Subject: Electric server lifter

Hello,

We sell maintenance equipment to data centres. Their technicians still lift heavy chassis into racks by hand, and people get hurt. We want a hand-pushed electric server lifter: one technician loads it, wheels it to the rack, raises the load level with the rails and slides it across. We expect to sell 800 a year.

The heaviest chassis is 130 kg and 482.6 mm wide over its ears, with its centre of mass up to 200 mm in front of the platform's back edge. The platform should be at least 400 mm deep, go down to 160 mm or lower and up to 1,500 mm or higher, and make the full lift within 30 seconds. Loads get set down up to 100 mm to one side, and the platform must then stay within 1 degree of level.

It must pass doors 900 mm wide and 2,100 mm high, turn round in a 1,200 mm aisle and weigh no more than 100 kg. Floors are level, dry and indoors. It works away from sockets: 40 full lifts a day, then a recharge within 14 hours from a 230 V BS 1363 socket.

The technician must see the rails while controlling it. The platform must stay where it is when they let go or the power fails, and must not fall if something in the drive breaks. It must refuse to raise more than 200 kg, stop by itself if it comes down on something, and not roll away at the rack.

Our existing attachments must fit instead of the platform. They use four M10 screws, 50 mm apart across and 60 mm apart in height.

Factory cost should stay under £1,500. Our builder is a general metalwork firm with cutting, forming, welding, machining and painting, and suppliers for castings, forgings, extrusions, plastics, springs, plating and electronics.

Regards

---

## What 130 kg in an aisle asks for

I rate the lifter at 150 kg (1,470 N), centred on a platform 450 mm deep and 600 mm wide. That puts the load 225 mm ahead of the platform's back edge. The other cases are the same load 100 mm aside, the load at which lifting must cut out, and 400 N from a hand on one corner of the handle or of the platform.

## Keeping the load over the wheels

Without legs under the load, the front wheels would sit at the mast's front face. A 130 kg load would then hang 227 mm ahead of them. Balancing it at the rear castors, 307 mm behind, takes 130 × 227 / 307 = 96 kg, nearly the whole mass allowance.

So two legs run forward, 510 mm apart. The load's centre stays 150 mm behind the front wheels' contact points. The legs and toe plates end 105 mm above the floor, and the platform's lips come down to 116 mm. Batteries and drive go in a box around the mast's foot.

| Choice | Taken | Alternative, at the brief's limits | Why it loses |
|---|---|---|---|
| Masts | One, behind the load | One on each side | 483 + 2 × 100 mm between them and two 100 mm masts make 883 mm, in a 900 mm door |
| Height | Fixed mast | Telescopic | A fixed one for 1,500 mm stands about 1,735 mm high, so the door needs no second stage |
| Lift | Roller chain | Screw, 4 mm lead | 1,340 mm in 30 s is 670 rpm; a 1.5 m screw with a 16 mm core whirls near 870 rpm, which leaves little room for a faster lift |
| Lift | Roller chain | Rope winch | A 90 mm drum for 5 mm rope needs 68 N m for 145 kg; a 16-tooth sprocket needs 35 N m |

## A carriage that stays level in one mast

The load acts 300 mm ahead of the chain: 1,470 N × 0.30 m = 441 N m. Two axles 141 mm apart carry this as 3.1 kN each, or 1.6 kN a roller. The upper axle stands 1.15 mm ahead of the lower one. That takes up the tracks' play, so the loaded platform starts level.

A load set aside tries to roll the carriage. Two further rollers run in the mast's front slot, 40.5 mm wide for 40 mm rollers. Their play allows 0.5 / 141, or 0.2 degrees.

The mast is a 6061-T6 extrusion, 135 × 100 mm, with 6 mm side walls, both tracks and the screw ports in one section. About 3,400 mm² × 1,755 mm gives 16 kg; the same section in steel would be 47 kg. Eight M8 screws hold it to a steel channel in the box, and a bent-tube brace ties it to the castor arms from 1,535 mm up.

## Lifting without sinking

The load and about 15 kg of moving parts pull with 165 × 9.81 = 1.6 kN. Chain 06B breaks at 9 kN, 5.6 times that before friction.

The sprocket's pitch radius is 24.4 mm, so its shaft needs 40 N m. The gearmotor gives 18 N m at 75 rpm, so an 11:30 chain stage comes between, and the motor then needs 14.5 N m before friction. Speed is 75 / 60 × 11/30 × 152.4 mm = 70 mm/s.

The worm is self-locking, and relays on the control board, not in the model yet, are to short the motor when the button is released. A separate safety belt, which locks if it is pulled out fast, joins the carriage to the mast head. Two buttons on a corded pendant let the technician stand beside the rack.

## Feeling the load through the chain

The loaded run passes under a wheel on a rocker. At 2.0 kN, or 175 kg with the moving parts and about 7 % friction, it presses a spring 5 mm further down and a switch opens UP; DOWN still works. One turn of the setting nut moves this point by about 12 kg.

If the platform lands on something, the chain slackens. Below about 90 N a light spring tips the rocker the other way and opens DOWN. A sprung jockey wheel keeps the return run tight.

## Making 800 a year

The cost aim rules out large tools. The cover is vacuum formed, not injection moulded, and the frame is cut sheet and stock tube, not castings.

| Pieces | Material | Process | What it asks of the shape |
|---|---|---|---|
| Mast | 6061-T6 | Extrude, saw, mill, drill, tap, powder coat | Rounded corners, ports at tapping size |
| Box, brackets, platform, guards | S235 sheet | Laser, fold; coat or zinc plate | Inside bend radius of one thickness |
| Legs, posts, tines, stalk | S235 tube | Saw, mill or drill, weld in jigs | Plain mitres |
| Brace; handle | S235; S355 tube | CNC bending | One 50 mm bend radius |
| Carriage, fork plate | S355 plate, 5 and 10 mm | Laser, weld, then bore the carriage | Axle bores in line |
| Castor arms, toe plates, drive plates, mast's end plates | S235 plate, 6 and 10 mm | Laser, drill, tap; mill the head plate's nose | Flat outlines; a rounded edge where the belt runs |
| Rocker | S235, 4 mm | Laser, fold, ream | Bores cut after folding |
| Springs | Spring steel | Coil | Load spring clear of solid at the rocker's stop |
| Control board | FR4 | Etch, place, solder | Wide copper for the motor current |
| Sprockets, wheels, shafts, pins | C45 | Turn; mill teeth and keyways; grind fits | Round blanks, chamfered ends |
| Cover | ABS | Vacuum form, trim | 3 degrees of draft |
| Pendant, cradle | ABS | Injection mould | Even walls, no slides |

The handle is S355 because 400 N at its corner bends the 22 × 2 mm tube to 400 × 188 / 577 = 130 MPa beside the stalk. Twist brings this to about 150 MPa, where S235 would leave a margin of only 1.6.

## What is bought

Gearmotor, chains, bearings, track rollers, castors, belt reel, charger, switches and batteries are catalogue parts. Forty lifts and descents, all at the motor's 250 W rating, take 40 × 2 × 250 W × 22 s = 122 Wh. I count on 60 % of a lead-acid battery's capacity at this current. Two 12 V, 12 Ah batteries then give 173 Wh; 7 Ah ones would give 101 Wh. Lead-acid also serves the cost.

## The mast first, then the chain

1. Weld and coat the frame; fit the charger and main switch.
2. Bolt on the mast, then its foot plate and wheel.
3. Lower the carriage in from the top and close the mast with its head plate.
4. Build the drive on its two plates, thread the lift chain and fix it to the carriage.
5. Fit reel, limit switches, fork, platform, brace, castors and handle.
6. Fit and wire board, batteries and pendant. Set the cut-out with weights, then fit the cover.

## Check against the email

| Target | Verdict |
|---|---|
| 130 kg, centre 200 mm out | To be tested; rated 150 kg at 225 mm |
| Platform 400 mm deep, takes 482.6 mm | Met: 450 × 600 mm |
| 160 to 1,500 mm | Met: 140 to 1,690 mm between limit switches |
| Lift within 30 s | Met at the motor's rated speed: 1,550 / 70 = 22 s |
| Within 1 degree, load 100 mm aside | To be tested; estimate 0.7 degrees at full height |
| Doors | Met: 1,935 mm high; 600 mm wide, about 750 mm with rear castors turned out |
| 1,200 mm aisle | Met: about 1,050 mm across the diagonal |
| 100 kg | To be weighed; estimate under 90 kg |
| 40 lifts, 14 h recharge | To be tested; estimate 10 to 12 h |
| View of the rails | Met: corded pendant; 40 coils × π × 10 mm hold 1.26 m of cord, and the platform's front edge is 0.62 m ahead of its gland |
| Holds on release and power failure; caught if the drive breaks | To be tested |
| No lift above 200 kg | To be tested; estimate 175 kg |
| Stops when it lands | Missed: needs the sprung frame named below, then a test |
| Stays at the rack | To be tested; both rear castors have brakes |
| Attachments | Met: four M10, 50 × 60 mm |
| 230 V, BS 1363 | Met: 230 V charger, BS 1363 plug with a 3 A fuse |
| £1,500 | Not costed; parts and labour must be priced at 800 a year before release; formed cover, cut sheet, stock tube and lead-acid batteries serve it |

One weak spot I do not accept: a loaded platform or attachment that lands on something presses with nearly its whole load before DOWN opens, enough to crush a foot. Before release, it needs a sprung frame underneath that opens DOWN at the first touch; this takes some of the 160 − 140 = 20 mm in hand at the bottom. Above the toe plates, the frame and its travel must fit into the 140 − 14 − 105 = 21 mm under the lips, plus what is taken of those 20 mm. Still to be worked out are how far it must yield while the platform coasts to rest, its springs and switches, the lead from the moving carriage to the control board, and how each attachment gets the same guard. The model does not have this frame yet.

Weak spots I accept:
- A chassis deeper than the platform, stood against the upright, carries its mass further out and needs a lower rating.
- The tall, thick mast makes the lifter heavy to lift over a step.
- The jockey takes up only limited chain wear; after that, links must come out.
- The drive box is not sealed, so the lifter stays indoors.

design.py (build123d, millimetres) builds the pieces and their assembly, and ends with product, the parts list, where each made piece names the folder of its shop programs. Its other words: bodies: what moves as one, the first standing still; joins: how the copies of a body hold; joints: a tree, each at 0 in the pose drawn; stops: copies that meet at the end of a range; couples: gears, screws, belts and cables; followers: pushed along until they touch; springs: their two ends; cables: drawn only; order: each copy with the way it comes from, and how far; show: about six seconds of the product at work; slack: loose by nature, but captive; along: threaded on before the wire is fixed; in_place: wound, tied or threaded where it sits; carries: the load of its use; yearly: how many are made in a year; spec: the ratings, loads, sizes and flows of such a product. Part 1 of 3:

FILE: design.py
"""Electric single-mast server lifter, 150 kg. +x points along the legs; the mast's rear face is x = 0."""
from math import acos, asin, atan2, cos, degrees, dist, pi, radians, sin, tan

from build123d import *


# Stock; sheet is bent to an inside radius of one thickness
SHEET, LUG, PLATE, WALL = 2.5, 6, 10, 2.5
SNUG, PRESS, SLIP = 0.01, 0.04, 0.05  # on the diameter; ball bearings sit snug

# Base
TRACK, REAR_X, FRONT_X = 255, -130, 550  # castor stems
LEG, LEG_Z, LEG_END, LEG_SLANT = 45, 58, 489, 40
TOE_L, TOE_NOTCH, ARM_Z, CROSS, SPACER_D = 100, 8, 160, 40, 45
FLOOR_Z, ARM_TOP, TOE_Z = ARM_Z + SHEET, ARM_Z + PLATE, LEG_Z + LEG - TOE_NOTCH
BOX_REAR, BOX_FRONT, BOX_Y, DECK_Z, LEAN = -135, 45, 191, 700, 5
DECK_TOP, DECK_REAR, DECK_LIP, DECK_Y = DECK_Z + SHEET, -164, 12, 144
KNOB_X, KNOB_UP = -122, (142, 275, 408)  # up the leaning side
SPINE_T, SPINE_Y, SPINE_Z, MAST_PLAY = 4, 55, ARM_Z - CROSS, 1  # channel that takes the mast
DECK_ROW, KEY_Y, KEY_BUSH, KEY_FLATS, GAUGE_D, LAMP_YS = -55, 60, 19, 17, 52, (-58, -105)
GLAND_X, GLAND_Y, GROMMET_AT = -5, 90, (-14, 32)

# Mast
MAST_D, MAST_Y, MAST_Z, MAST_TOP, MAST_WALL, MAST_BEVEL, MAST_R = 135, 50, 100, 1855, 6, 20, 10
MAST_BACK, DUCT_BACK, RIB_Y, RIB_T, LIP_RETURN = 10, 7, 23.5, 7, 13  # inside of the section
ROLLER_X, TRACK_GAP, SLOT_W, SLOT_STOCK = 107.5, 41.2, 40.5, 1  # the tracks stay as extruded, the front slot is milled
PORT_X, PORT_Y, TIE_X, TIE_Y, PORT_DEPTH = 22, 38, 79, 37, 24  # screw ports; by the front pair the end plates tie the walls
BOLT_Y, MAST_BOLT_ZS = 20, (140, 200, 600, 660)  # the screws in the box
WINDOW_W, WINDOW_H, WINDOW_R, WINDOW_Z = 25, 240, 8, 330  # lets both runs of the chain into the box
HEAD_TOP, HEAD_X0, HEAD_X1, HEAD_Y, BELT_Y = MAST_TOP + PLATE, -5, 138, 65, 25
NOSE_R = 5  # the safety belt runs over the head plate's rounded nose, which keeps it ahead of the mast
GUARD_X0, GUARD_X1, GUARD_Y, GUARD_H, GUARD_BOLT = 38, 121, 45, 70, (100, 57)
REEL_X, REEL_Z, REEL_R, REEL_SCREW = 106, 33, 29, (48, 11)
CLIP_ZS = (778, 1480, 1738)

# Brace, handle and pendant
TUBE, TUBE_WALL, BEND_R = 22, 2, 50
BRACE_X, BRACE_Y, BRACE_KNEE, BRACE_TOP = -89, 250, 320, 1535
PLUG_D, PLUG_L, PLUG_HEAD = 17.5, 20, 6  # the tube is welded to the plug's head
PAD_W, PAD_H, PAD_PITCH, HANDLE_PAD_Z = 62, 92, 66, 1182
BAR_X, BAR_Z, HANDLE_TILT, HANDLE_Y, HANDLE_H, HANDLE_END = -168, 1095, 32, 203, 187, 88
GRIP_D, GRIP_GAP, STALK, STALK_RISE = 28, 20, 30, 27
BRACKET_W, BRACKET_OFF, BRACKET_TOP = 25, 3, 135
CRADLE_AT, CRADLE_L, CRADLE_H, CRADLE_W, CRADLE_SCREWS = 37, 100, 36, 46.5, (30, 70)
CRADLE_LIP, CRADLE_LIP_X, CRADLE_MOUTH = (8, 4), 5.5, 34.6  # two lips keep the pendant's foot down
PENDANT_D, PENDANT_L, PENDANT_FLAT, SHELL = 40, 160, 18, 2.5
BUTTON_AT, PENDANT_SCREWS, BOOT_D = (112, 84), (34, 142), 10

# Cover: heights are above the floor, depths behind its rim
COVER_X, COVER_Z0, COVER_Z1, COVER_DEPTH, COVER_WALL, COVER_DRAFT, COVER_R = -112, 164, 689, 95, 2.5, 3, 14
KNEE_Z, KNEE_ANGLE, PANEL_W, PANEL_INSET, PANEL_R, PANEL_RISE = 612, 13, 220, 4, 520, (7, 5)
SCALLOP_ZS, SCALLOP_R, SCALLOP_DEPTH = range(303, 604, 74), 14, 4.4
RIVET_NUT_D = 7
BADGE_Z, BADGE, BADGE_DEPTH, ADHESIVE = 245, (126, 72, 1), 103, 0.1

# Castors: wheel diameter, trail, height, toe guard length, the guard's lower and upper edges
REAR_CASTOR, FRONT_CASTOR = (125, 42, 150, 152, 26, 50), (75, 14, TOE_Z, 105, 26, 54)
TYRE_W, FORK_Y, TOE_GUARD_T, PEDAL_AT = 32, 25, 2, (-84, 0, 127)

# Heights of the platform's top: its two ends of travel, and as it stands
LOWEST, HIGHEST, PLATFORM_Z = 130, 1700, 608

# Carriage
CARRIAGE_H, CARRIAGE_REAR, CARRIAGE_Y, AXLE_END = MAST_TOP - MAST_Z - (HIGHEST - LOWEST), 91, 8, 22
CARRIAGE_Z, AXLE_ZS = PLATFORM_Z - LOWEST + MAST_Z, (AXLE_END, CARRIAGE_H - AXLE_END)
AXLE_D, AXLE_Y, ROLLER = 18, 25, (15, 40, 15.9)  # LR5202 track roller
AXLE_LEAD = (TRACK_GAP - ROLLER[1] - SLIP) / 2  # the upper axle stands ahead by the tracks' play, so that the platform is level
FACE_X, FACE_Y, FORK_X, GUIDE_GAP = 141, 38, 151, 1
FORK_BOLTS = [(y, z) for y in (-25, 25) for z in (62, 122)]  # attachment face, four M10 at 50 x 60
BELT_BAR_Z, BELT_BAR_Y, BELT_GAP = 160, 29, 1.6
TAIL_X, TAIL_Z, MAGNET_AT, KEEPER_ZS = 44, (56, 100), (54, 92), (66, 90)
COMB_T, COMB_TEETH = 5, 6

# Limit switches: each lies this far beyond the magnet's last place, and is set in its slots to open 14 before the stop
SENSOR, SENSOR_PITCH, SENSOR_BEYOND, SENSOR_SET = (40, 22, 80), 62, 12, 10
SENSORS = [(42, MAST_TOP - CARRIAGE_H + MAGNET_AT[1] + SENSOR_BEYOND), (66, MAST_Z + MAGNET_AT[1] - SENSOR_BEYOND)]

# Fork and platform
FORK_TOP, FORK_DROP, FORK_HALF = 115, 58, (45, 85)
TINE_W, TINE_H, TINE_Y, TINE_L, TINE_STUDS = 30, 50, 145, 385, (70, 340)
TINE_X = FORK_X + PLATE + TINE_W / 2
PLATFORM_X, PLATFORM_L, PLATFORM_W, PLATFORM_R, LIP = 161.5, 450, 600, 30, 14

# Drive. Chains to ISO 606: pitch, roller, inner width, plate height, overall width, tooth width
CHAIN_06B, CHAIN_08B = (9.525, 6.35, 5.72, 8.2, 13.5, 5.3), (12.7, 8.51, 7.75, 11.8, 16.5, 7.2)
MOTOR_TEETH, LARGE_TEETH, LIFT_TEETH, SEAT_PLAY = 11, 30, 16, 0.1
CHAIN_X, IDLER_R, IDLER_GAP = 86, 35, 40
HEAD_IDLER, FOOT_IDLER = [(CHAIN_X - IDLER_R, z) for z in (1810, 115)]
LOAD_IDLER, JOCKEY = [(CHAIN_X - 3 * IDLER_R, z) for z in (402, 262)]  # on the loaded run and on the return run
IDLER_FLANGE, IDLER_W, IDLER_HUB, BUSH, LUG_W = 74, 21, 28, (16, 20), 32
SHIM, KEEPER_GAP = 0.5, 3  # shims, picked to suit, take up the welded gaps; the guard keeps the chain in the foot idler
SHAFT_AT, MOTOR_AT, MOTOR_TAKE_UP = (-95, 345), (-80, 475), 6
MOTOR_PCD, MOTOR_BOSS, MOTOR_NOSE, CHEEK_Y = 70, 40, 30, IDLER_GAP / 2
UNIT_L, UNIT_PITCH, UNIT_W, UNIT_FLANGE, UNIT_BODY, UNIT_H, UNIT_TILT = 113, 90, 60, 11, 25.5, 33.3, 30  # self-aligning flange bearing UCFL204
PRIMARY_Y, HUB_END = CHEEK_Y + LUG + UNIT_H + CHAIN_08B[5] / 2, 22
SHAFT_D, SHAFT_ENDS, MOTOR_SHAFT_D, END_TAP = 20, (-60, PRIMARY_Y + HUB_END - 0.5), 14, 14
KEY, MOTOR_KEY = (6, 22, 2.5, 2.8), (5, 22, 2, 2.3)  # DIN 6885: width, length, height above the shaft, depth in the hub
KEY_AT, KEY_PLAY, SET_SCREW_AT, END_WASHER = (2, PRIMARY_Y + 8), 0.05, 11, 1.5

# Rocker: it weighs the loaded run. Over 175 kg it presses the load spring down and opens UP;
# under 90 N, when the platform rests on something, the slack spring lifts its tail and opens DOWN
ROCKER_ARM, ROCKER_T, ROCKER_Y, ROCKER_H, WEB_DROP, WEB_SPAN = 50, 4, 18, 36, 28, (52, 97)
PIVOT = (LOAD_IDLER[0] - ROCKER_ARM, LOAD_IDLER[1])
SPRING_ARM, STOP_ARM, STOP_D, ROD_D = 90, 40, 20, 10
CAM_R, CAM_RISE, CAM_ANGLES, TRIP_ANGLES = 104, 3, (7, 10), (11.5, -11)  # the overload switch, the slack switch
TRIP_BODY, TRIP_HOLES, TRIP_ROLLER = (16, 28, 10.3), (10.3, 22.2), 8
TRIP_PRESS, TRIP_STROKE = 2, 3  # the cam's crown presses a roller in so far, of its whole stroke
PLUNGER_X, CAP_NUT_H, SETTING_ROOM, SPRING_WASHER, SHELF_L = PIVOT[0] - SPRING_ARM, 20, 14.5, 2.5, 44

# Jockey: two springs draw it up its slots, which takes up the chain and lets the return run yield
JOCKEY_TRAVEL, ANCHOR_Z, HOOK_Y, ROD_END, GROOVE = (-12, 49), 440, 38, 44, (8, 1.05)

# Springs: wire, outside, active coils, free and fitted length
LOAD_SPRING, SLACK_SPRING = (5.5, 32, 11, 119, 100), (1.4, 11, 32, 65, 105)
HOOK_GAP = 0.3
JOCKEY_SPRING = (1, 10, 55, 75, ANCHOR_Z - 6 / 2 - JOCKEY[1] - ROD_D / 2 - HOOK_GAP)
SHELF_TOP = PIVOT[1] - WEB_DROP - CAP_NUT_H - SETTING_ROOM - SPRING_WASHER - LOAD_SPRING[4]

# Electrics
BATTERY, STRAP_X, STRAP_W, STRAP_PITCH, TONGUE_L = (151, 98, 95), -55, 25, 131, 50
FOAM, STRAP_PAD = (STRAP_W, 40, 5), 3.5  # a pad, and what it is squeezed to
LINK_FUSE_AT, LINK_FUSE_PITCH = (-92, 20), 36
INSIDE_X = BOX_FRONT - SHEET
BATTERY_AT = (INSIDE_X - BATTERY[0] / 2 - 0.2, 112)
BOARD, BOARD_AT, BOARD_HOLES, STANDOFF, FUSE_AT = (90, 160, 1.6), (105, 455), (80, 150), 12, (-20, -48)
TERMINALS = {"battery": (-12, -70, 2), "motor": (12, -70, 2), "pendant": (-27.5, 70, 3), "limits": (-8.5, 70, 4), "trips": (13.5, 70, 4), "deck": (30.5, 70, 2)}
CHARGER, CHARGER_AT, CHARGER_PITCH, EARTH_AT, LOW_GROMMET = (70, 140, 50), (-104, 440), 156, (-104, 580), (90, 300)

UP, DOWN, AHEAD, BACK, LEFT, RIGHT = (0, 0, 1), (0, 0, -1), (1, 0, 0), (-1, 0, 0), (0, 1, 0), (0, -1, 0)
ON_BASE, ON_TOP = (Align.CENTER, Align.CENTER, Align.MIN), (Align.CENTER, Align.CENTER, Align.MAX)
SIDES = (-1, 1)


def at(point, way=UP):
    """A place whose z points that way."""
    return Plane(point, x_dir=LEFT if abs(way[0]) == 1 else AHEAD, z_dir=way).location


def across(centre, y=0):
    """A wheel's place; its z points to the right-hand side."""
    return at((centre[0], y, centre[1]), RIGHT)


def polar(radius, angle):
    return Vector(radius, 0).rotate(Axis.Z, angle)


def both(half):
    """The whole outline from its half."""
    return [*half, *[(u, -v) for u, v in reversed(half) if v]]


def rounded(corners):
    """An outline from corners (u, v) or (u, v, radius)."""
    with BuildSketch() as outline:
        Polygon(*[c[:2] for c in corners], align=None)
        for u, v, radius in (c for c in corners if len(c) == 3):
            fillet(outline.vertices().sort_by_distance((u, v, 0))[0], radius)
    face = outline.face()
    return face if face.normal_at().Z > 0 else -face


def mirrored(half):
    return rounded([*half, *[(c[0], -c[1], *c[2:]) for c in reversed(half) if c[1]]])


def folded(middle, t=SHEET):
    """The section of a sheet that is bent at the corners of its middle line."""
    with BuildSketch() as section:
        with BuildLine():
            FilletPolyline(*middle, radius=1.5 * t)
        trace(line_width=t)
    return section.sketch


def turned(profile):
    """A solid of revolution about z from (diameter, z) corners."""
    with BuildPart() as part:
        with BuildSketch(Plane.XZ):
            add(rounded([(d / 2, *rest) for d, *rest in profile]))
        revolve(axis=Axis.Z)
    return part.part


def with_bore(profile, bore=0):
    return turned([(bore, profile[0][1]), *profile, (bore, profile[-1][1])])


def holes(places, d, depth=None):
    with Locations(*places):
        Hole(d / 2, depth)


def box_tube(w, h, length, start=0, end=0):
    """Rectangular tube along x, w along y; its ends are mitred by these angles."""
    with BuildPart() as tube:
        with BuildSketch(Plane.YZ.offset(-w)):
            RectangleRounded(w, h, 2 * WALL)
            RectangleRounded(w - 2 * WALL, h - 2 * WALL, WALL, mode=Mode.SUBTRACT)
        extrude(amount=length + 2 * w)
        split(bisect_by=Plane((0, 0, 0), z_dir=(1, -tan(radians(start)), 0)))
        split(bisect_by=Plane((length, 0, 0), z_dir=(-1, tan(radians(end)), 0)))
    return tube.part


def bent_tube(corners, outer, inner):
    with BuildPart() as tube:
        with BuildLine() as path:
            FilletPolyline(*corners, radius=BEND_R)
        with BuildSketch(Plane(corners[0], z_dir=Vector(corners[1]) - Vector(corners[0]))):
            Circle(outer / 2)
            Circle(inner / 2, mode=Mode.SUBTRACT)
        sweep(path=path.wire())
    return tube.part


# ---------------------------------------------------------------- base weldment
LEG_L, NOTCH_X = LEG_END - LEG / 2, FRONT_X - TOE_L - LEG / 2
POST_L, CROSS_L = ARM_Z - LEG_Z - LEG / 2, TRACK - LEG / 2 - SPINE_Y
PANEL_FOOT = FLOOR_Z + 2 * SHEET * sin(radians(LEAN))
PANEL_H = (DECK_Z - PANEL_FOOT) / cos(radians(LEAN))
PANEL = {side: Pos(BOX_FRONT, side * BOX_Y, PANEL_FOOT) * Rot(side * LEAN, 0, 0) for side in SIDES}
KNOBS = [PANEL[side] * at((KNOB_X - BOX_FRONT, 0, up), (0, side, 0)) for side in SIDES for up in KNOB_UP]
STANDOFFS = [(BOX_FRONT, BOARD_AT[0] + p.position.X, BOARD_AT[1] + p.position.Y) for p in GridLocations(*BOARD_HOLES, 2, 2)]
STUDS = [*[(BOX_FRONT, CHARGER_AT[0], CHARGER_AT[1] + s * CHARGER_PITCH / 2) for s in SIDES], (BOX_FRONT, *EARTH_AT)]
FLOOR_SCREWS = [*[(STRAP_X, side * BATTERY_AT[1] + s * STRAP_PITCH / 2) for side in SIDES for s in SIDES],
                *[(LINK_FUSE_AT[0], LINK_FUSE_AT[1] + s * LINK_FUSE_PITCH / 2) for s in SIDES]]
DECK_FITTINGS = [(GLAND_X, -GLAND_Y), (GLAND_X, GLAND_Y), *[(DECK_ROW, y) for y in LAMP_YS]]
UNIT_BOLTS = [Vector(SHAFT_AT) + polar(s * UNIT_PITCH / 2, UNIT_TILT) for s in SIDES]
MOTOR_SCREWS = [p.position for p in PolarLocations(MOTOR_PCD / 2, 3, 30)]  # a key reaches all three past the chain
STOP_AT, ANCHOR_AT = (PIVOT[0] - STOP_ARM, PIVOT[1]), (JOCKEY[0], ANCHOR_Z)
TRIPS = [Pos(PIVOT) * Rot(0, 0, angle) * Pos(-CAM_R + TRIP_PRESS - TRIP_ROLLER / 2, 0) for angle in TRIP_ANGLES]  # at their rollers
TRIP_X = -TRIP_ROLLER / 2 - TRIP_STROKE - TRIP_BODY[0] / 2
TRIP_FIXINGS = [(TRIP_X + s * TRIP_HOLES[0] / 2, s * TRIP_HOLES[1] / 2) for s in SIDES]
TRIP_SCREWS = [(place * Pos(p)).position for place in TRIPS for p in TRIP_FIXINGS]
HOOK_Z = PIVOT[1] + ROCKER_H / 2 + SLACK_SPRING[4] + HOOK_GAP
HOOK_AT = (PLUNGER_X, HOOK_Z + 6)


def make_leg():
    """About the mitre, with y up; the toe plate is let into its top."""
    tube = box_tube(LEG, LEG, LEG_L, 45, LEG_SLANT)
    with BuildPart() as leg:
        add(tube)
        with Locations((NOTCH_X, LEG / 2 - TOE_NOTCH)):
            Box(TOE_L, LEG, LEG, align=(Align.MIN, Align.MIN, Align.CENTER), mode=Mode.SUBTRACT)
    return leg.part


def make_post():
    return box_tube(LEG, LEG, POST_L, -45)


def make_cross_tube():
    return box_tube(CROSS, CROSS, CROSS_L)


def make_toe():
    with BuildPart() as toe:
        with BuildSketch():
            Circle(LEG / 2)
            Rectangle(TOE_L, LEG, align=(Align.MAX, Align.CENTER))
        extrude(amount=PLATE)
        Hole(10 / 2)  # M10 castor stem
    return toe.part


def make_arm():
    """About the castor stem; +y is outward."""
    front, inner = BOX_FRONT - REAR_X, BOX_Y - TRACK
    with BuildPart() as arm:
        with BuildSketch():
            add(rounded([(front, inner), (front, LEG / 2, 3), (-LEG / 2 - 2, LEG / 2, LEG / 2), (-LEG / 2 - 2, -LEG / 2, LEG / 2), (0, inner)]))
        extrude(amount=PLATE)
        Hole(12.5 / 2)
        holes([(BRACE_X - REAR_X, BRACE_Y - TRACK)], 11)
    return arm.part


def make_castor_spacer():
    return turned([(12.5, 0), (SPACER_D, 0), (SPACER_D, PLATE), (12.5, PLATE)])


def make_floor():
    with BuildPart() as floor:
        with BuildSketch():
            add(mirrored([(BOX_REAR, BOX_Y), (BOX_FRONT, BOX_Y), (BOX_FRONT, SPINE_Y), (-SPINE_T, SPINE_Y, 2 * SPINE_T)]))
        extrude(amount=SHEET)
        holes(FLOOR_SCREWS, 5.5)
    return floor.part


def make_spine():
    y, x = SPINE_Y - SPINE_T / 2, -SPINE_T / 2
    with BuildPart() as spine:
        with BuildSketch():
            add(folded([(BOX_FRONT, -y), (x, -y), (x, y), (BOX_FRONT, y)], SPINE_T))
        extrude(amount=DECK_Z - SPINE_Z)
        with BuildSketch(Plane.YZ):
            with Locations((0, WINDOW_Z - SPINE_Z)):
                RectangleRounded(WINDOW_W, WINDOW_H, WINDOW_R)
            with Locations([(s * BOLT_Y, z - SPINE_Z) for s in SIDES for z in MAST_BOLT_ZS]):
                Circle(9 / 2)
        extrude(amount=-SPINE_T, mode=Mode.SUBTRACT)
    return spine.part


def cheek(upper):
    """In the product's x and z; two legs carry the spring shelf and the jockey's slot. It is welded to the spine from outside only."""
    foot, rear, front, arch = SHELF_TOP - 2 * LUG - 2, PLUNGER_X - SHELF_L / 2, PLUNGER_X + SHELF_L / 2, SHAFT_AT[1] - 45
    lower = [(rear, foot, 5), (front, foot, 5), (front + 15, arch, 15), (JOCKEY[0] - 35, arch, 15), (JOCKEY[0] - 20, foot, 8), (-SPINE_T, foot)]
    with BuildPart() as plate:
        with BuildSketch():
            add(rounded([*lower, *upper, (rear, SHELF_TOP + 20, 10)]))
            with Locations((JOCKEY[0], JOCKEY[1] + sum(JOCKEY_TRAVEL) / 2)):
                SlotOverall(JOCKEY_TRAVEL[1] - JOCKEY_TRAVEL[0] + ROD_D, ROD_D + 0.5, rotation=90, mode=Mode.SUBTRACT)
        extrude(amount=LUG)
        holes([SHAFT_AT], SHAFT_D + 10)
        holes(UNIT_BOLTS, 11)
        holes([PIVOT, STOP_AT], 10.5)
        holes([ANCHOR_AT], 6)
    return plate.part


def make_motor_cheek():
    """A finger at its top takes the slack spring's hook."""
    rear, finger = PLUNGER_X + 10, PLUNGER_X - 9
    blank = cheek([(-SPINE_T, MOTOR_AT[1] + 40), (finger, HOOK_Z + 18, 5), (finger, HOOK_Z, 3), (rear, HOOK_Z, 3), (rear, SHAFT_AT[1] - 35, 20)])
    with BuildPart() as plate:
        add(blank)
        with BuildSketch():
            with Locations(MOTOR_AT):
                SlotCenterToCenter(MOTOR_TAKE_UP, MOTOR_BOSS + 0.5, rotation=90)
                with Locations(MOTOR_SCREWS):
                    SlotCenterToCenter(MOTOR_TAKE_UP, 6.6, rotation=90)
        extrude(amount=LUG, mode=Mode.SUBTRACT)
        holes([HOOK_AT], 4)
    return plate.part


def make_plain_cheek():
    """It dips under the gearhead; an ear at its rear carries the trip switches."""
    horn, dip, ear, z = ANCHOR_Z + 12, PIVOT[1] + 17, PIVOT[0] - CAM_R - 27, PIVOT[1]
    blank = cheek([(-SPINE_T, horn), (JOCKEY[0] - 11, horn, 5), (JOCKEY[0] - 18, dip, 8), (PLUNGER_X + 15, dip, 8), (PLUNGER_X - 5, z + 44, 8),
                   (ear, z + 44, 5), (ear, z - 46, 5), (PLUNGER_X - 5, z - 46, 8), (PLUNGER_X - 5, SHAFT_AT[1] - 35, 20)])
    with BuildPart() as plate:
        add(blank)
        holes(TRIP_SCREWS, 3)
    return plate.part

def make_spring_shelf():
    with BuildPart() as shelf:
        Box(SHELF_L - 2 * LUG, IDLER_GAP, LUG, align=ON_TOP)
        Hole(10.5 / 2)
    return shelf.part

def side_panel(side, front_holes):
    """One leaning side and half the front wall, about the outer lower corner; z runs up the bend."""
    home, bend = PANEL[side].inverse(), 2 * SHEET
    edge = [(home * Pos(BOX_FRONT, side * SPINE_Y, z)).position for z in (FLOOR_Z, DECK_Z)]
    with BuildPart() as panel:
        with BuildSketch():
            add(folded([(BOX_REAR - BOX_FRONT, -side * SHEET / 2), (-SHEET / 2, -side * SHEET / 2), (-SHEET / 2, -side * 2 * bend)]))
            split(bisect_by=Plane((0, -side * bend, 0), z_dir=(0, side, 0)))
        extrude(amount=PANEL_H)
        with BuildSketch(Plane.YZ):
            add(rounded([(-side * bend, 0), *[(p.Y, p.Z) for p in edge], (-side * bend, PANEL_H)]))
        extrude(amount=-SHEET)
        holes([at((KNOB_X - BOX_FRONT, 0, up), LEFT) for up in KNOB_UP], 7)
        for point, d in front_holes:
            holes([home * at(point, AHEAD)], d)
    return panel.part


def make_left_side():
    return side_panel(1, [*[(p, 4.2) for p in STANDOFFS], ((BOX_FRONT, *LOW_GROMMET), 10)])


def make_right_side():
    return side_panel(-1, [(p, 4) for p in STUDS])


def make_deck():
    rear, lip_foot = DECK_REAR + SHEET / 2, SHEET - DECK_LIP
    with BuildPart() as deck:
        with BuildSketch(Plane.XZ):
            add(folded([(BOX_FRONT, SHEET / 2), (rear, SHEET / 2), (rear, lip_foot)]))
        extrude(amount=DECK_Y, both=True)
        with BuildSketch(Plane.YZ):  # the lip's ends are cut back
            for s in SIDES:
                add(rounded([(s * DECK_Y, -SHEET), (s * DECK_Y, lip_foot), (s * (DECK_Y - 15), lip_foot)]))
        extrude(amount=DECK_REAR, mode=Mode.SUBTRACT)
        with BuildSketch():  # notch round the mast
            add(mirrored([(BOX_FRONT, MAST_Y + MAST_PLAY), (MAST_BEVEL - MAST_PLAY, MAST_Y + MAST_PLAY), (-MAST_PLAY, MAST_Y - MAST_BEVEL + MAST_PLAY)]))
        extrude(amount=SHEET, mode=Mode.SUBTRACT)
        holes(DECK_FITTINGS, 16.3)
        with BuildSketch():  # two flats keep the key switch from turning
            with Locations((DECK_ROW, KEY_Y)):
                Circle((KEY_BUSH + 0.3) / 2)
                Rectangle(2 * KEY_BUSH, KEY_FLATS + 0.3, mode=Mode.INTERSECT)
        extrude(amount=SHEET, mode=Mode.SUBTRACT)
        holes([(DECK_ROW, 0)], GAUGE_D + 0.5)
        holes([GROMMET_AT], 10)
    return deck.part


# ---------------------------------------------------------------- cover
def cover_body(w):
    """The cover's form, w inside its skin; y is up and z points rearward."""
    half = [BOX_Y - SHEET - 0.8 - (z - FLOOR_Z) * tan(radians(LEAN)) - w for z in (COVER_Z0, COVER_Z1)]
    tilt = degrees(atan2(PANEL_RISE[0] - PANEL_RISE[1], KNEE_Z - COVER_Z0))
    crown = Pos(0, COVER_Z0, COVER_DEPTH + PANEL_RISE[0]) * Rot(-tilt, 0, 0)
    knee = [Plane(Pos(0, KNEE_Z, COVER_DEPTH + rise) * Rot(-KNEE_ANGLE, 0, 0)).offset(-w) for rise in (0, PANEL_RISE[1])]
    with BuildPart() as form:
        with BuildSketch():
            add(rounded([(-half[0], COVER_Z0 + w), (half[0], COVER_Z0 + w), (half[1], COVER_Z1 - w), (-half[1], COVER_Z1 - w)]))
        extrude(amount=COVER_DEPTH - w, taper=COVER_DRAFT)
        split(bisect_by=knee[0], keep=Keep.BOTTOM)
        fillet([e for e in form.edges() if e.center().Z > 1 and (abs(e.center().X) > 1 or abs(e.center().Y - KNEE_Z) > 20)], COVER_R - w)
    with BuildPart() as panel:  # the bowed middle panel
        with BuildSketch():
            with Locations((0, (COVER_Z0 + COVER_Z1) / 2)):
                Rectangle(PANEL_W, COVER_Z1 - COVER_Z0 - 2 * (PANEL_INSET + w))
        extrude(amount=BADGE_DEPTH, taper=COVER_DRAFT)
        with Locations(crown * Pos(0, 0, -PANEL_R)):
            Cylinder(PANEL_R - w, 2 * COVER_Z1, rotation=(90, 0, 0), mode=Mode.INTERSECT)
        with Locations(knee[1].location * Pos(0, 0, w - PANEL_R)):
            Cylinder(PANEL_R - w, 2 * COVER_Z1, rotation=(90, 0, 0), mode=Mode.INTERSECT)
        fillet([panel.faces().sort_by(Axis.Y)[end].edges().sort_by(Axis.Z)[-1] for end in (0, -1)], COVER_R - PANEL_INSET - w)
        with Locations([crown * Pos(0, z - COVER_Z0, SCALLOP_R - SCALLOP_DEPTH) for z in SCALLOP_ZS]):
            Cylinder(SCALLOP_R + w, 2 * BOX_Y, rotation=(0, 90, 0), mode=Mode.SUBTRACT)
        for depth, grow in ((COVER_DEPTH + 1, 9), (BADGE_DEPTH, 1)):  # flat seat for the badge
            with BuildSketch(Plane((0, BADGE_Z, depth - w))):
                Ellipse(BADGE[0] / 2 + grow - 0.4 * w, BADGE[1] / 2 + grow - 0.4 * w)
        loft(ruled=True)
    return form.part + panel.part


COVER = Plane((COVER_X, 0, 0), x_dir=RIGHT, z_dir=BACK).location
COVER_HOLES = [COVER.inverse() * knob for knob in KNOBS]


def make_cover():
    outside, inside = cover_body(0), cover_body(COVER_WALL)
    with BuildPart() as cover:
        add(outside)
        add(inside, mode=Mode.SUBTRACT)
        holes(COVER_HOLES, RIVET_NUT_D, 15)
    return cover.part


def make_badge():
    with BuildPart() as badge:
        with BuildSketch():
            Ellipse(BADGE[0] / 2, BADGE[1] / 2)
        extrude(amount=BADGE[2])
    return badge.part


# ---------------------------------------------------------------- mast, head and foot
PORTS, TIES = [(PORT_X, s * PORT_Y) for s in SIDES], [(TIE_X, s * TIE_Y) for s in SIDES]
KEEPER_X = CHAIN_X - CHAIN_06B[3] / 2 - 6 / 2 - 0.8
KEEPER_HOLES = [(KEEPER_X, MAST_Y, CARRIAGE_Z + z - MAST_Z) for z in KEEPER_ZS]  # the keeper screws go in here
PAD_HOLES = [(s * BOLT_Y, t * PAD_PITCH / 2) for s in SIDES for t in SIDES]
PAD_SCREWS = [(y, z + dz) for z in (BRACE_TOP, HANDLE_PAD_Z) for y, dz in PAD_HOLES]
SENSOR_SCREWS = [(x, z + s * SENSOR_PITCH / 2) for x, z in SENSORS for s in SIDES]
REEL_SCREWS = [(REEL_SCREW[0], s * REEL_SCREW[1]) for s in SIDES]
GUARD_BOLTS = [(GUARD_BOLT[0], s * GUARD_BOLT[1]) for s in SIDES]


def mast_section():
    """A C with a roller track in each side, turned-in lips for the side rollers, a thick back for bolts and four screw ports."""
    inner, lip, rib = MAST_Y - MAST_WALL, ROLLER_X + TRACK_GAP / 2, ROLLER_X - TRACK_GAP / 2
    slot, toe = SLOT_W / 2 - SLOT_STOCK, MAST_D - LIP_RETURN
    with BuildSketch() as section:
        add(mirrored([(0, MAST_Y - MAST_BEVEL, 6), (MAST_BEVEL, MAST_Y, 6), (MAST_D, MAST_Y, MAST_R),
                      (MAST_D, slot, 0.8), (toe, slot, 0.8), (toe, RIB_Y, 1), (lip, RIB_Y, 1), (lip, inner, 2),
                      (rib, inner, 2), (rib, RIB_Y, 1), (rib - RIB_T, RIB_Y, 1), (rib - RIB_T, TIE_Y - 8, 1), (TIE_X - 8, TIE_Y - 8, 6), (TIE_X - 8, inner, 2),
                      (PORT_X + 9, inner, 2), (PORT_X + 9, PORT_Y - 9, 8), (MAST_BACK, PORT_Y - 9, 1), (MAST_BACK, 12, 1), (DUCT_BACK, 10, 1)]))
        for ports, core in ((PORTS, 8.5), (TIES, 6.8)):
            with Locations(ports):
                Circle(core / 2, mode=Mode.SUBTRACT)
    return section.face()


def make_mast():
    length = MAST_TOP - MAST_Z
    with BuildPart() as mast:
        extrude(mast_section(), length, UP)
        with Locations((MAST_D, 0)):
            Box(2 * LIP_RETURN + 2, SLOT_W, length, align=ON_BASE, mode=Mode.SUBTRACT)
        for ports, thread in ((PORTS, 10), (TIES, 8)):
            holes([at((*p, z), way) for p in ports for z, way in ((0, DOWN), (length, UP))], thread, PORT_DEPTH)
        holes([at((0, s * BOLT_Y, z - MAST_Z), BACK) for s in SIDES for z in MAST_BOLT_ZS], 8, MAST_BACK)
        holes([at((0, y, z - MAST_Z), BACK) for y, z in PAD_SCREWS], 6, MAST_BACK)
        holes([at((x, MAST_Y, z - MAST_Z), LEFT) for x, z in SENSOR_SCREWS], 4, MAST_WALL)
        holes([at(p, LEFT) for p in KEEPER_HOLES], 7, MAST_Y - RIB_Y)
        with BuildSketch(Plane.YZ):
            with Locations((0, WINDOW_Z - MAST_Z)):
                RectangleRounded(WINDOW_W, WINDOW_H, WINDOW_R)
        extrude(amount=MAST_BACK, mode=Mode.SUBTRACT)
    return mast.part


def make_head_plate():
    with BuildPart() as plate:
        with BuildSketch():
            add(mirrored([(HEAD_X0, HEAD_Y - MAST_BEVEL, 6), (HEAD_X0 + MAST_BEVEL, HEAD_Y, 6), (HEAD_X1, HEAD_Y, 6)]))
        extrude(amount=PLATE)
        with BuildSketch(Plane.XZ):
            add(rounded([(HEAD_X0, 0), (HEAD_X1, 0), (HEAD_X1, PLATE, NOSE_R), (HEAD_X0, PLATE)]))
        extrude(amount=HEAD_Y, both=True, mode=Mode.INTERSECT)
        for ports, d in ((PORTS, 10), (TIES, 8)):
            with Locations([(*p, PLATE) for p in ports]):
                CounterSinkHole((d + 1) / 2, 2.24 * d / 2, counter_sink_angle=90)
        holes(GUARD_BOLTS, 6.6)
        holes(REEL_SCREWS, 6)
    return plate.part


def make_foot_plate():
    """The foot idler dips through its slot; the carriage lands on it."""
    with BuildPart() as plate:
        with BuildSketch():
            add(mirrored([(0, MAST_Y - 10, 3), (10, MAST_Y + 2, 3), (MAST_D, MAST_Y + 2, MAST_R)]))
            with Locations((FOOT_IDLER[0], 0)):
                RectangleRounded(IDLER_FLANGE + 8, WINDOW_W, 5, mode=Mode.SUBTRACT)
        extrude(amount=PLATE)
        holes(PORTS, 11)
        holes(TIES, 9)
    return plate.part


def lug(reach):
    """About the idler's bolt; it is welded to its plate at y = reach."""
    with BuildPart() as part:
        with BuildSketch():
            add(rounded([(LUG_W / 2, reach), (-LUG_W / 2, reach), (-LUG_W / 2, -16, 12), (LUG_W / 2, -16, 12)]))
        extrude(amount=LUG)
        Hole(10.5 / 2)
    return part.part


def make_head_lug():
    return lug(MAST_TOP - HEAD_IDLER[1])


def make_foot_lug():
    return lug(FOOT_IDLER[1] - MAST_Z)


def hat(inside, height, foot, width, hole_places, d):
    """A top-hat section along x."""
    y, t = (inside + SHEET) / 2, SHEET / 2
    with BuildPart() as part:
        with BuildSketch(Plane.YZ):
            add(folded([(-foot, t), (-y, t), (-y, height + t), (y, height + t), (y, t), (foot, t)]))
        extrude(amount=width / 2, both=True)
        holes(hole_places, d)
    return part.part


def make_reel_guard():
    middle = (GUARD_X0 + GUARD_X1) / 2
    return hat(2 * (GUARD_Y - SHEET), GUARD_H - SHEET, HEAD_Y, GUARD_X1 - GUARD_X0, [(x - middle, y) for x, y in GUARD_BOLTS], 6.6)


def make_chain_guard():
    """A pan under the foot idler, held by the foot plate's screws; drawn upside down."""
    x, depth = FOOT_IDLER[0], MAST_Z - PLATE - FOOT_IDLER[1] + IDLER_R + CHAIN_06B[3] / 2 + KEEPER_GAP
    pan = hat(WINDOW_W + 10, depth, MAST_Y + 2, IDLER_FLANGE + 10, [(u - x, y) for u, y in PORTS], 11)
    with BuildPart() as guard:
        add(pan)
        holes([(u - x, y) for u, y in TIES], 9)
    return guard.part


def make_battery_strap():
    """A hat over the battery, with a tongue that keeps it at the front wall."""
    height, rear = BATTERY[2] + STRAP_PAD, BATTERY_AT[0] - BATTERY[0] / 2 - STRAP_PAD - STRAP_X - SHEET / 2
    saddle = hat(BATTERY[1] + 2 * STRAP_PAD, height, STRAP_PITCH / 2 + 8, STRAP_W, [(0, s * STRAP_PITCH / 2) for s in SIDES], 6.4)
    with BuildPart() as strap:
        add(saddle)
        with BuildSketch(Plane.XZ):
            add(folded([(0, height + SHEET / 2), (rear, height + SHEET / 2), (rear, height - TONGUE_L)]))
        extrude(amount=STRAP_W / 2, both=True)
    return strap.part


# ---------------------------------------------------------------- brace, handle and pendant
HANDLE = Pos(BAR_X, 0, BAR_Z) * Rot(0, HANDLE_TILT - 90, 0)  # x runs up the loop, z points to the operator
HANDLE_PATH = [(HANDLE_H, HANDLE_END, 0), (HANDLE_H, HANDLE_Y, 0), (0, HANDLE_Y, 0)]
BRACE_FOOT = ARM_TOP + PLUG_HEAD
PLUG_PROFILE = [(PLUG_D - 2, -PLUG_L), (PLUG_D, 1 - PLUG_L), (PLUG_D, 0), (TUBE, 0), (TUBE, PLUG_HEAD)]
STALK_L = (-LUG - BAR_X) / cos(radians(STALK_RISE))
CRADLE = HANDLE * Pos(CRADLE_AT, 0, -BRACKET_OFF)
PENDANT = CRADLE * Pos(SHELL, 0, SHELL + PENDANT_D / 2)


def brace_path():
    """The corners of the centre line; the last bend's crown lies against the mast pad."""
    knee, crown = Vector(0, 0, BRACE_KNEE - BRACE_FOOT), Vector(-LUG - TUBE / 2 - BRACE_X, 0, BRACE_TOP - BRACE_FOOT)
    centre, out = (crown - knee).length - BEND_R, Vector(0, BRACE_Y, 0)
    half_angle = atan2(BRACE_Y, centre) - asin(BEND_R / dist((0, 0), (BRACE_Y, centre)))
    return [-out, knee - out, knee + (crown - knee).normalized() * (BRACE_Y / tan(half_angle)), knee + out, out]


def make_brace():
    return bent_tube(brace_path(), TUBE, TUBE - 2 * TUBE_WALL)


def make_brace_plug():
    return with_bore(PLUG_PROFILE, 10)


def make_mast_pad():
    with BuildPart() as pad:
        with BuildSketch():
            RectangleRounded(PAD_W, PAD_H, 4)
        extrude(amount=LUG)
        holes(PAD_HOLES, 6.6)
    return pad.part


def handle_path():
    return [*HANDLE_PATH, *[(x, -y, z) for x, y, z in reversed(HANDLE_PATH)]]


def make_handle():
    return bent_tube(handle_path(), TUBE, TUBE - 2 * TUBE_WALL)


def make_grip():
    return bent_tube([*HANDLE_PATH, (0, GRIP_GAP, 0)], GRIP_D, TUBE - 1)  # the foam is stretched on


def make_stalk():
    tube = box_tube(STALK, STALK, STALK_L, 0, STALK_RISE)
    with BuildPart() as stalk:
        add(tube)
        Hole(TUBE / 2)  # coped to the handle
    return stalk.part


def make_cradle_bracket():
    """In the handle's frame; both ends stand on the stalk."""
    a, z = radians(90 - HANDLE_TILT - STALK_RISE), -BRACKET_OFF - SHEET / 2
    start = (STALK / 2 + (BRACKET_OFF + SHEET) * cos(a)) / sin(a)
    foot = (STALK / 2 - (BRACKET_TOP - SHEET) * sin(a)) / cos(a)
    with BuildPart() as bracket:
        with BuildSketch(Plane.XZ):
            add(folded([(start, z), (BRACKET_TOP - SHEET / 2, z), (BRACKET_TOP - SHEET / 2, foot)]))
        extrude(amount=BRACKET_W / 2, both=True)
        holes([(CRADLE_AT + x, 0) for x in CRADLE_SCREWS], 3.4)
    return bracket.part


def trough(w, x0, x1):
    """The cradle's form, w inside its skin."""
    half, lean = CRADLE_W / 2 - w, tan(radians(1)) * (CRADLE_H - w)
    with BuildPart() as form:
        with BuildSketch(Plane.YZ.offset(x0 - 1)):
            add(rounded([(-half - lean, CRADLE_H), (-half, w, 14 - w), (half, w, 14 - w), (half + lean, CRADLE_H)]))
        extrude(amount=x1 - x0 + 1)
        split(bisect_by=Plane((x0, 0, 0), z_dir=(1, 0, tan(radians(1)))))
    return form.part


def cradle_room(end):
    inside = trough(SHELL, SHELL, end)
    with BuildPart() as room:
        add(inside)
        with BuildSketch(Plane.YZ.offset(SHELL + 1)):  # notch for the cord
            add(rounded([(-10, CRADLE_H), (-8, 13, 6), (8, 13, 6), (10, CRADLE_H)]))
        extrude(amount=CRADLE_L - end - SHELL - 3)
    return room.part


CRADLE_LIPS = [(CRADLE_LIP_X, s * (CRADLE_MOUTH + CRADLE_LIP[1]) / 2) for s in SIDES]


def lip_windows():
    """The mould reaches each lip's underside through the floor."""
    with BuildPart() as windows:
        with BuildSketch(Plane.XY.offset(CRADLE_H - SHELL)):
            with Locations(CRADLE_LIPS):
                Rectangle(*CRADLE_LIP)
        extrude(amount=-CRADLE_H, taper=-0.6)
    return windows.part


def make_cradle():
    outside, room, windows = trough(0, 0, CRADLE_L), cradle_room(CRADLE_L + 1), lip_windows()
    with BuildPart() as cradle:
        add(outside)
        add(room, mode=Mode.SUBTRACT)
        with Locations([(x, y + s * 0.5, CRADLE_H) for s, (x, y) in zip(SIDES, CRADLE_LIPS)]):
            Box(CRADLE_LIP[0], CRADLE_LIP[1] + 1, SHELL, align=ON_TOP)
        add(windows, mode=Mode.SUBTRACT)
        with Locations([(x, 0, SHELL) for x in CRADLE_SCREWS]):
            CounterSinkHole(3.4 / 2, 6.8 / 2, counter_sink_angle=90)
    return cradle.part


def capsule(w, top):
    """Half of the pendant's form, w inside its skin."""
    r = PENDANT_D / 2 - w
    with BuildPart() as form:
        with BuildSketch():
            add(rounded([(w, 0), (w + 2, r, 5 - w), (PENDANT_L - w - 2, r, 5 - w), (PENDANT_L - w, 0)]))
        revolve(axis=Axis.X, revolution_arc=180)
        if top:
            split(bisect_by=Plane.XY.offset(top - w), keep=Keep.BOTTOM)
    return form.part


def pendant_half(front):
    outside, inside = (capsule(w, PENDANT_FLAT * front) for w in (0, SHELL))
    bosses = [(x, 0) for x in PENDANT_SCREWS]
    with BuildPart() as half:
        add(outside)
        add(inside, mode=Mode.SUBTRACT)
        with Locations(bosses):
            if front:
                Cone(4.5, 4.9, PENDANT_FLAT - 1, align=ON_BASE)
                with Locations((0, 0, SHELL)):
                    Cone(2.9, 3.2, PENDANT_FLAT, align=ON_BASE, mode=Mode.SUBTRACT)
                Hole(3.2 / 2)
            else:
                Cone(2.9, 3.2, PENDANT_D / 2 - 1, align=ON_BASE)
                Cone(2.4 / 2, 2 / 2, PENDANT_D / 2 - SHELL, align=ON_BASE, mode=Mode.SUBTRACT)
        if front:
            holes([(x, 0) for x in BUTTON_AT], 10.2)
        holes([at((0, 0, 0), BACK)], BOOT_D, 6)
    return half.part


def make_pendant_front():
    return pendant_half(True)


def make_pendant_back():
    return pendant_half(False)


# ---------------------------------------------------------------- chains and sprockets
def pitch_radius(teeth, chain):
    return chain[0] / 2 / sin(pi / teeth)


LIFT_LOOP = [(*SHAFT_AT, pitch_radius(LIFT_TEETH, CHAIN_06B)), (*JOCKEY, -IDLER_R), (*FOOT_IDLER, IDLER_R), (*HEAD_IDLER, IDLER_R), (*LOAD_IDLER, -IDLER_R)]
PRIMARY_LOOP = [(*SHAFT_AT, pitch_radius(LARGE_TEETH, CHAIN_08B)), (*MOTOR_AT, pitch_radius(MOTOR_TEETH, CHAIN_08B))]


def chain_line(wheels, out=0):
    """The loop round wheels (x, z, radius), anticlockwise; a negative radius lies outside the loop."""
    runs = []
    for a, b in zip(wheels, wheels[1:] + wheels[:1]):
        way = atan2(b[1] - a[1], b[0] - a[0]) + asin((a[2] - b[2]) / dist(a[:2], b[:2]))
        runs.append(Edge.make_line(*[(x + (r + out) * sin(way), z - (r + out) * cos(way)) for x, z, r in (a, b)]))
    return [e for a, b in zip(runs, runs[1:] + runs[:1]) for e in (a, Edge.make_tangent_arc(a @ 1, a % 1, b @ 0))]

def chain_pins(wheels, chain):
    """Pin centres, starting from a tooth gap of the first wheel that points rearward."""
    edges, (x, z, r) = chain_line(wheels), wheels[0]
    link_angle = lambda radius: 2 * asin(chain[0] / 2 / radius)
    links = [e.length / (chain[0] if e.geom_type == GeomType.LINE else e.radius * link_angle(e.radius)) for e in edges]
    total, leave, pins = sum(links), edges[0] @ 0, []
    start = (pi - atan2(leave.Y - z, leave.X - x) % (2 * pi)) / link_angle(r)
    for k in range(round(total)):
        along = (start + k * total / round(total)) % total
        for edge, count in zip(edges, links):
            if along <= count:
                pins.append(edge @ (along / count))
                break
            along -= count
    return pins


def roller_chain(wheels, chain):
    _, roller, inner, height, width, _ = chain
    outside, inside = (Face(Wire(chain_line(wheels, s * height / 2))) for s in (1, -1))
    pins = chain_pins(wheels, chain)
    with BuildPart() as part:
        with BuildSketch(Plane.XY.offset(inner / 2), Plane.XY.offset(-width / 2)):
            add(outside)
            add(inside, mode=Mode.SUBTRACT)
        extrude(amount=(width - inner) / 2, dir=UP)
        with Locations(pins):
            Cylinder(roller / 2, inner + 1)
    return part.part


def make_lift_chain():
    return roller_chain(LIFT_LOOP, CHAIN_06B)


def make_primary_chain():
    return roller_chain(PRIMARY_LOOP, CHAIN_08B)


def tip_radius(teeth, chain):
    return round(pitch_radius(teeth, chain) + 0.35 * chain[1], 1)


def tooth_outline(teeth, chain):
    """Roller seats, with flanks struck from the neighbouring seats."""
    r, tip, seat, step = pitch_radius(teeth, chain), tip_radius(teeth, chain), chain[1] / 2 + SEAT_PLAY, 360 / teeth
    flank = chain[0] - seat
    land = step - degrees(acos((r * r + tip * tip - flank * flank) / (2 * r * tip)))
    with BuildSketch() as outline:
        with BuildLine():
            for a in (k * step for k in range(teeth)):
                before, after = (polar(r, a) + (polar(r, a + s * step) - polar(r, a)) * (seat / chain[0]) for s in SIDES)
                RadiusArc(polar(tip, a - land), before, -flank)
                ThreePointArc(before, polar(r - seat, a), after)
                RadiusArc(after, polar(tip, a + land), -flank)
                RadiusArc(polar(tip, a + land), polar(tip, a + step - land), -tip)
        make_face()
    return outline.face()


# teeth, chain, bore, key, hub as (diameter, z) from the middle of the teeth: behind them, before them
SPROCKETS = {"lift": (LIFT_TEETH, CHAIN_06B, SHAFT_D, KEY, [(37, 2 - CHEEK_Y)], [(37, CHEEK_Y - 2)]),
             "large": (LARGE_TEETH, CHAIN_08B, SHAFT_D, KEY, [], [(42, HUB_END)]),
             "motor": (MOTOR_TEETH, CHAIN_08B, MOTOR_SHAFT_D, MOTOR_KEY, [], [(31, HUB_END)])}


def sprocket_blank(kind):
    """The teeth thin by 0.13 pitches a side toward their tips, as ISO 606 has it."""
    teeth, chain, _, _, behind, before = SPROCKETS[kind]
    tip, half = 2 * tip_radius(teeth, chain), chain[5] / 2
    rim = both([(tip - round(chain[0]), -half), (tip, round(0.13 * chain[0], 1) - half)])
    return [*behind, *[(d, -half) for d, _ in behind], *rim, (before[0][0], half), *before]


def sprocket(kind):
    teeth, chain, bore, key, _, before = SPROCKETS[kind]
    profile = sprocket_blank(kind)
    blank, outline = turned([(bore, profile[0][1]), *profile, (bore, profile[-1][1])]), tooth_outline(teeth, chain)
    with BuildPart() as wheel:
        add(blank)
        with BuildSketch():
            add(outline)
        extrude(amount=HUB_END, both=True, mode=Mode.INTERSECT)
        Box(bore / 2 + key[3], key[0] + KEY_PLAY, 2 * HUB_END + 2, align=(Align.MIN, Align.CENTER, Align.CENTER), mode=Mode.SUBTRACT)
        holes([at((before[0][0] / 2, 0, SET_SCREW_AT), AHEAD)], 6, before[0][0] / 2)
    return wheel.part


def make_lift_sprocket():
    return sprocket("lift")


def make_large_sprocket():
    return sprocket("large")


def make_motor_sprocket():
    return sprocket("motor")


def key_on(shaft_d, key):
    """A round-ended key that stands on the +x side of a shaft along z."""
    with BuildPart() as part:
        with BuildSketch(Plane.YZ.offset(shaft_d / 2 + key[2])):
            SlotOverall(key[1], key[0], rotation=90)
        extrude(amount=-key[0])
    return part.part


SHAFT_PROFILE = [(SHAFT_D - 2, SHAFT_ENDS[0]), (SHAFT_D - SLIP, SHAFT_ENDS[0] + 1), (SHAFT_D - SLIP, SHAFT_ENDS[1] - 1), (SHAFT_D - 2, SHAFT_ENDS[1])]
IDLER_TREAD, IDLER_GROOVE = 2 * IDLER_R - CHAIN_06B[3], CHAIN_06B[4] + 1
IDLER_L, ROCKER_IDLER_L = IDLER_GAP - 1, 2 * (ROCKER_Y - ROCKER_T) - 1
SLEEVE_D, SLEEVE_BORE = BUSH[0] - SLIP, 10.2
PIN_PROFILE = [(SLEEVE_D - 1, -ROCKER_Y - 0.5), (SLEEVE_D, -ROCKER_Y), (SLEEVE_D, ROCKER_Y - ROCKER_T - 0.5), (BUSH[0] + PRESS, ROCKER_Y - ROCKER_T), (BUSH[0] + PRESS, ROCKER_Y + 0.5)]
CLIP_Y = CHEEK_Y + LUG + 0.5
ROD_GROOVES = (HOOK_Y - GROOVE[1] / 2, CLIP_Y)  # for a spring's hook, and for an E-clip DIN 6799
AXLE_HALF = AXLE_Y + ROLLER[2]
AXLE_PROFILE = both([(ROLLER[0] - 1, -AXLE_HALF), (ROLLER[0] + SNUG, 0.5 - AXLE_HALF), (ROLLER[0] + SNUG, -AXLE_Y), (AXLE_D - 0.5, -AXLE_Y), (AXLE_D + PRESS, 1 - AXLE_Y)])
GUIDE_PROFILE = [*[(d, z + AXLE_Y) for d, z in AXLE_PROFILE[:5]], (AXLE_D + PRESS, GUIDE_GAP + PLATE)]


def make_countershaft():
    bar, key = with_bore(SHAFT_PROFILE), key_on(SHAFT_D, KEY)
    with BuildPart() as shaft:
        add(bar)
        with Locations([(0, 0, z) for z in KEY_AT]):
            add(key, mode=Mode.SUBTRACT)
        holes([(0, 0, SHAFT_ENDS[1])], 6, END_TAP)
        holes([(0, 0, SHAFT_ENDS[1])], 5, END_TAP + 2)
    return shaft.part


def idler_profile(length):
    return both([(IDLER_HUB, -length / 2), (IDLER_HUB, -IDLER_W / 2), (IDLER_FLANGE, -IDLER_W / 2), (IDLER_FLANGE, -IDLER_GROOVE / 2), (IDLER_TREAD, -IDLER_GROOVE / 2)])


def make_idler():
    return with_bore(idler_profile(IDLER_L), BUSH[1])


def make_rocker_idler():
    return with_bore(idler_profile(ROCKER_IDLER_L), BUSH[1])


def make_idler_sleeve():
    return with_bore([(SLEEVE_D, -CHEEK_Y), (SLEEVE_D, CHEEK_Y - SHIM)], SLEEVE_BORE)


# ---------------------------------------------------------------- rocker and jockey
ROCKER_HOOK = (-SPRING_ARM, ROCKER_H / 2 - 6)


def make_rocker():
    """A channel about its pivot, with y up: a fork for the idler, a web for the load spring, and a cam at its tail."""
    t, h, nose = ROCKER_T, ROCKER_H / 2, ROCKER_ARM + 13
    cam = [tuple(polar(-r, -angle))[:2] for r, angle in ((CAM_R, 0), (CAM_R, CAM_ANGLES[0] / 2), (CAM_R, CAM_ANGLES[0]), (CAM_R - CAM_RISE, CAM_ANGLES[1]))]
    with BuildPart() as rocker:
        with BuildSketch(Plane.YZ.offset(-WEB_SPAN[1])):
            add(folded(both([(t - h, t / 2 - ROCKER_Y), (t / 2 - WEB_DROP, t / 2 - ROCKER_Y)]), t))
        extrude(amount=WEB_SPAN[1] - WEB_SPAN[0])
        with BuildSketch(Plane.XY.offset(ROCKER_Y - t), Plane.XY.offset(-ROCKER_Y)):
            add(mirrored([*cam, (-WEB_SPAN[1] - 1, h), (10, h), (nose, h - 4, 12)]))
        extrude(amount=t)
        Hole(BUSH[1] / 2)
        holes([(ROCKER_ARM, 0)], BUSH[0])
        holes([(-STOP_ARM, 0)], STOP_D)
        holes([ROCKER_HOOK], 4)
    return rocker.part


def make_rocker_pin():
    return with_bore(PIN_PROFILE)


def make_cross_rod():
    grooves = [corner for z in ROD_GROOVES for corner in ((ROD_D, -z - GROOVE[1]), (GROOVE[0], -z - GROOVE[1]), (GROOVE[0], -z), (ROD_D, -z))]
    return with_bore(both([(ROD_D - 1, -ROD_END), (ROD_D, 0.5 - ROD_END), *grooves]))


def spring(wire, outside, coils, free, fitted):
    return with_bore([(outside, 0), (outside, fitted)], outside - 2 * wire)


def make_load_spring():
    return spring(*LOAD_SPRING)


def make_slack_spring():
    return spring(*SLACK_SPRING)


def make_jockey_spring():
    return spring(*JOCKEY_SPRING)


# ---------------------------------------------------------------- carriage, fork and platform
AXLES = [(ROLLER_X + s * AXLE_LEAD, z) for s, z in zip(SIDES, AXLE_ZS)]
TINE_HOLES = [(TINE_X + x, s * TINE_Y) for x in TINE_STUDS for s in SIDES]


def make_carriage_side():
    """Both front corners are cut away for the side rollers."""
    notch, low, high = FACE_X - 2 * GUIDE_GAP - ROLLER[2], 2 * AXLE_END, CARRIAGE_H - 2 * AXLE_END
    with BuildPart() as plate:
        with BuildSketch():
            add(rounded([(CARRIAGE_REAR, 0, 3), (notch, 0), (notch, low, 3), (FACE_X, low), (FACE_X, high), (notch, high, 3), (notch, CARRIAGE_H), (CARRIAGE_REAR, CARRIAGE_H, 3),
                         (CARRIAGE_REAR, TAIL_Z[1], 6), (TAIL_X, TAIL_Z[1], 6), (TAIL_X, TAIL_Z[0], 6), (CARRIAGE_REAR, TAIL_Z[0], 6)]))
        extrude(amount=PLATE)
        holes(AXLES, AXLE_D)
        holes([(KEEPER_X, z) for z in KEEPER_ZS], 6)
        holes([MAGNET_AT], 6)
    return plate.part


def make_carriage_face():
    with BuildPart() as plate:
        with BuildSketch():
            RectangleRounded(2 * FACE_Y, CARRIAGE_H, 5, align=(Align.CENTER, Align.MIN))
        extrude(amount=PLATE)
        holes(FORK_BOLTS, 10)
        holes([(0, z) for z in AXLE_ZS], AXLE_D)
        holes([(s * BELT_BAR_Y, BELT_BAR_Z) for s in SIDES], 6)
    return plate.part
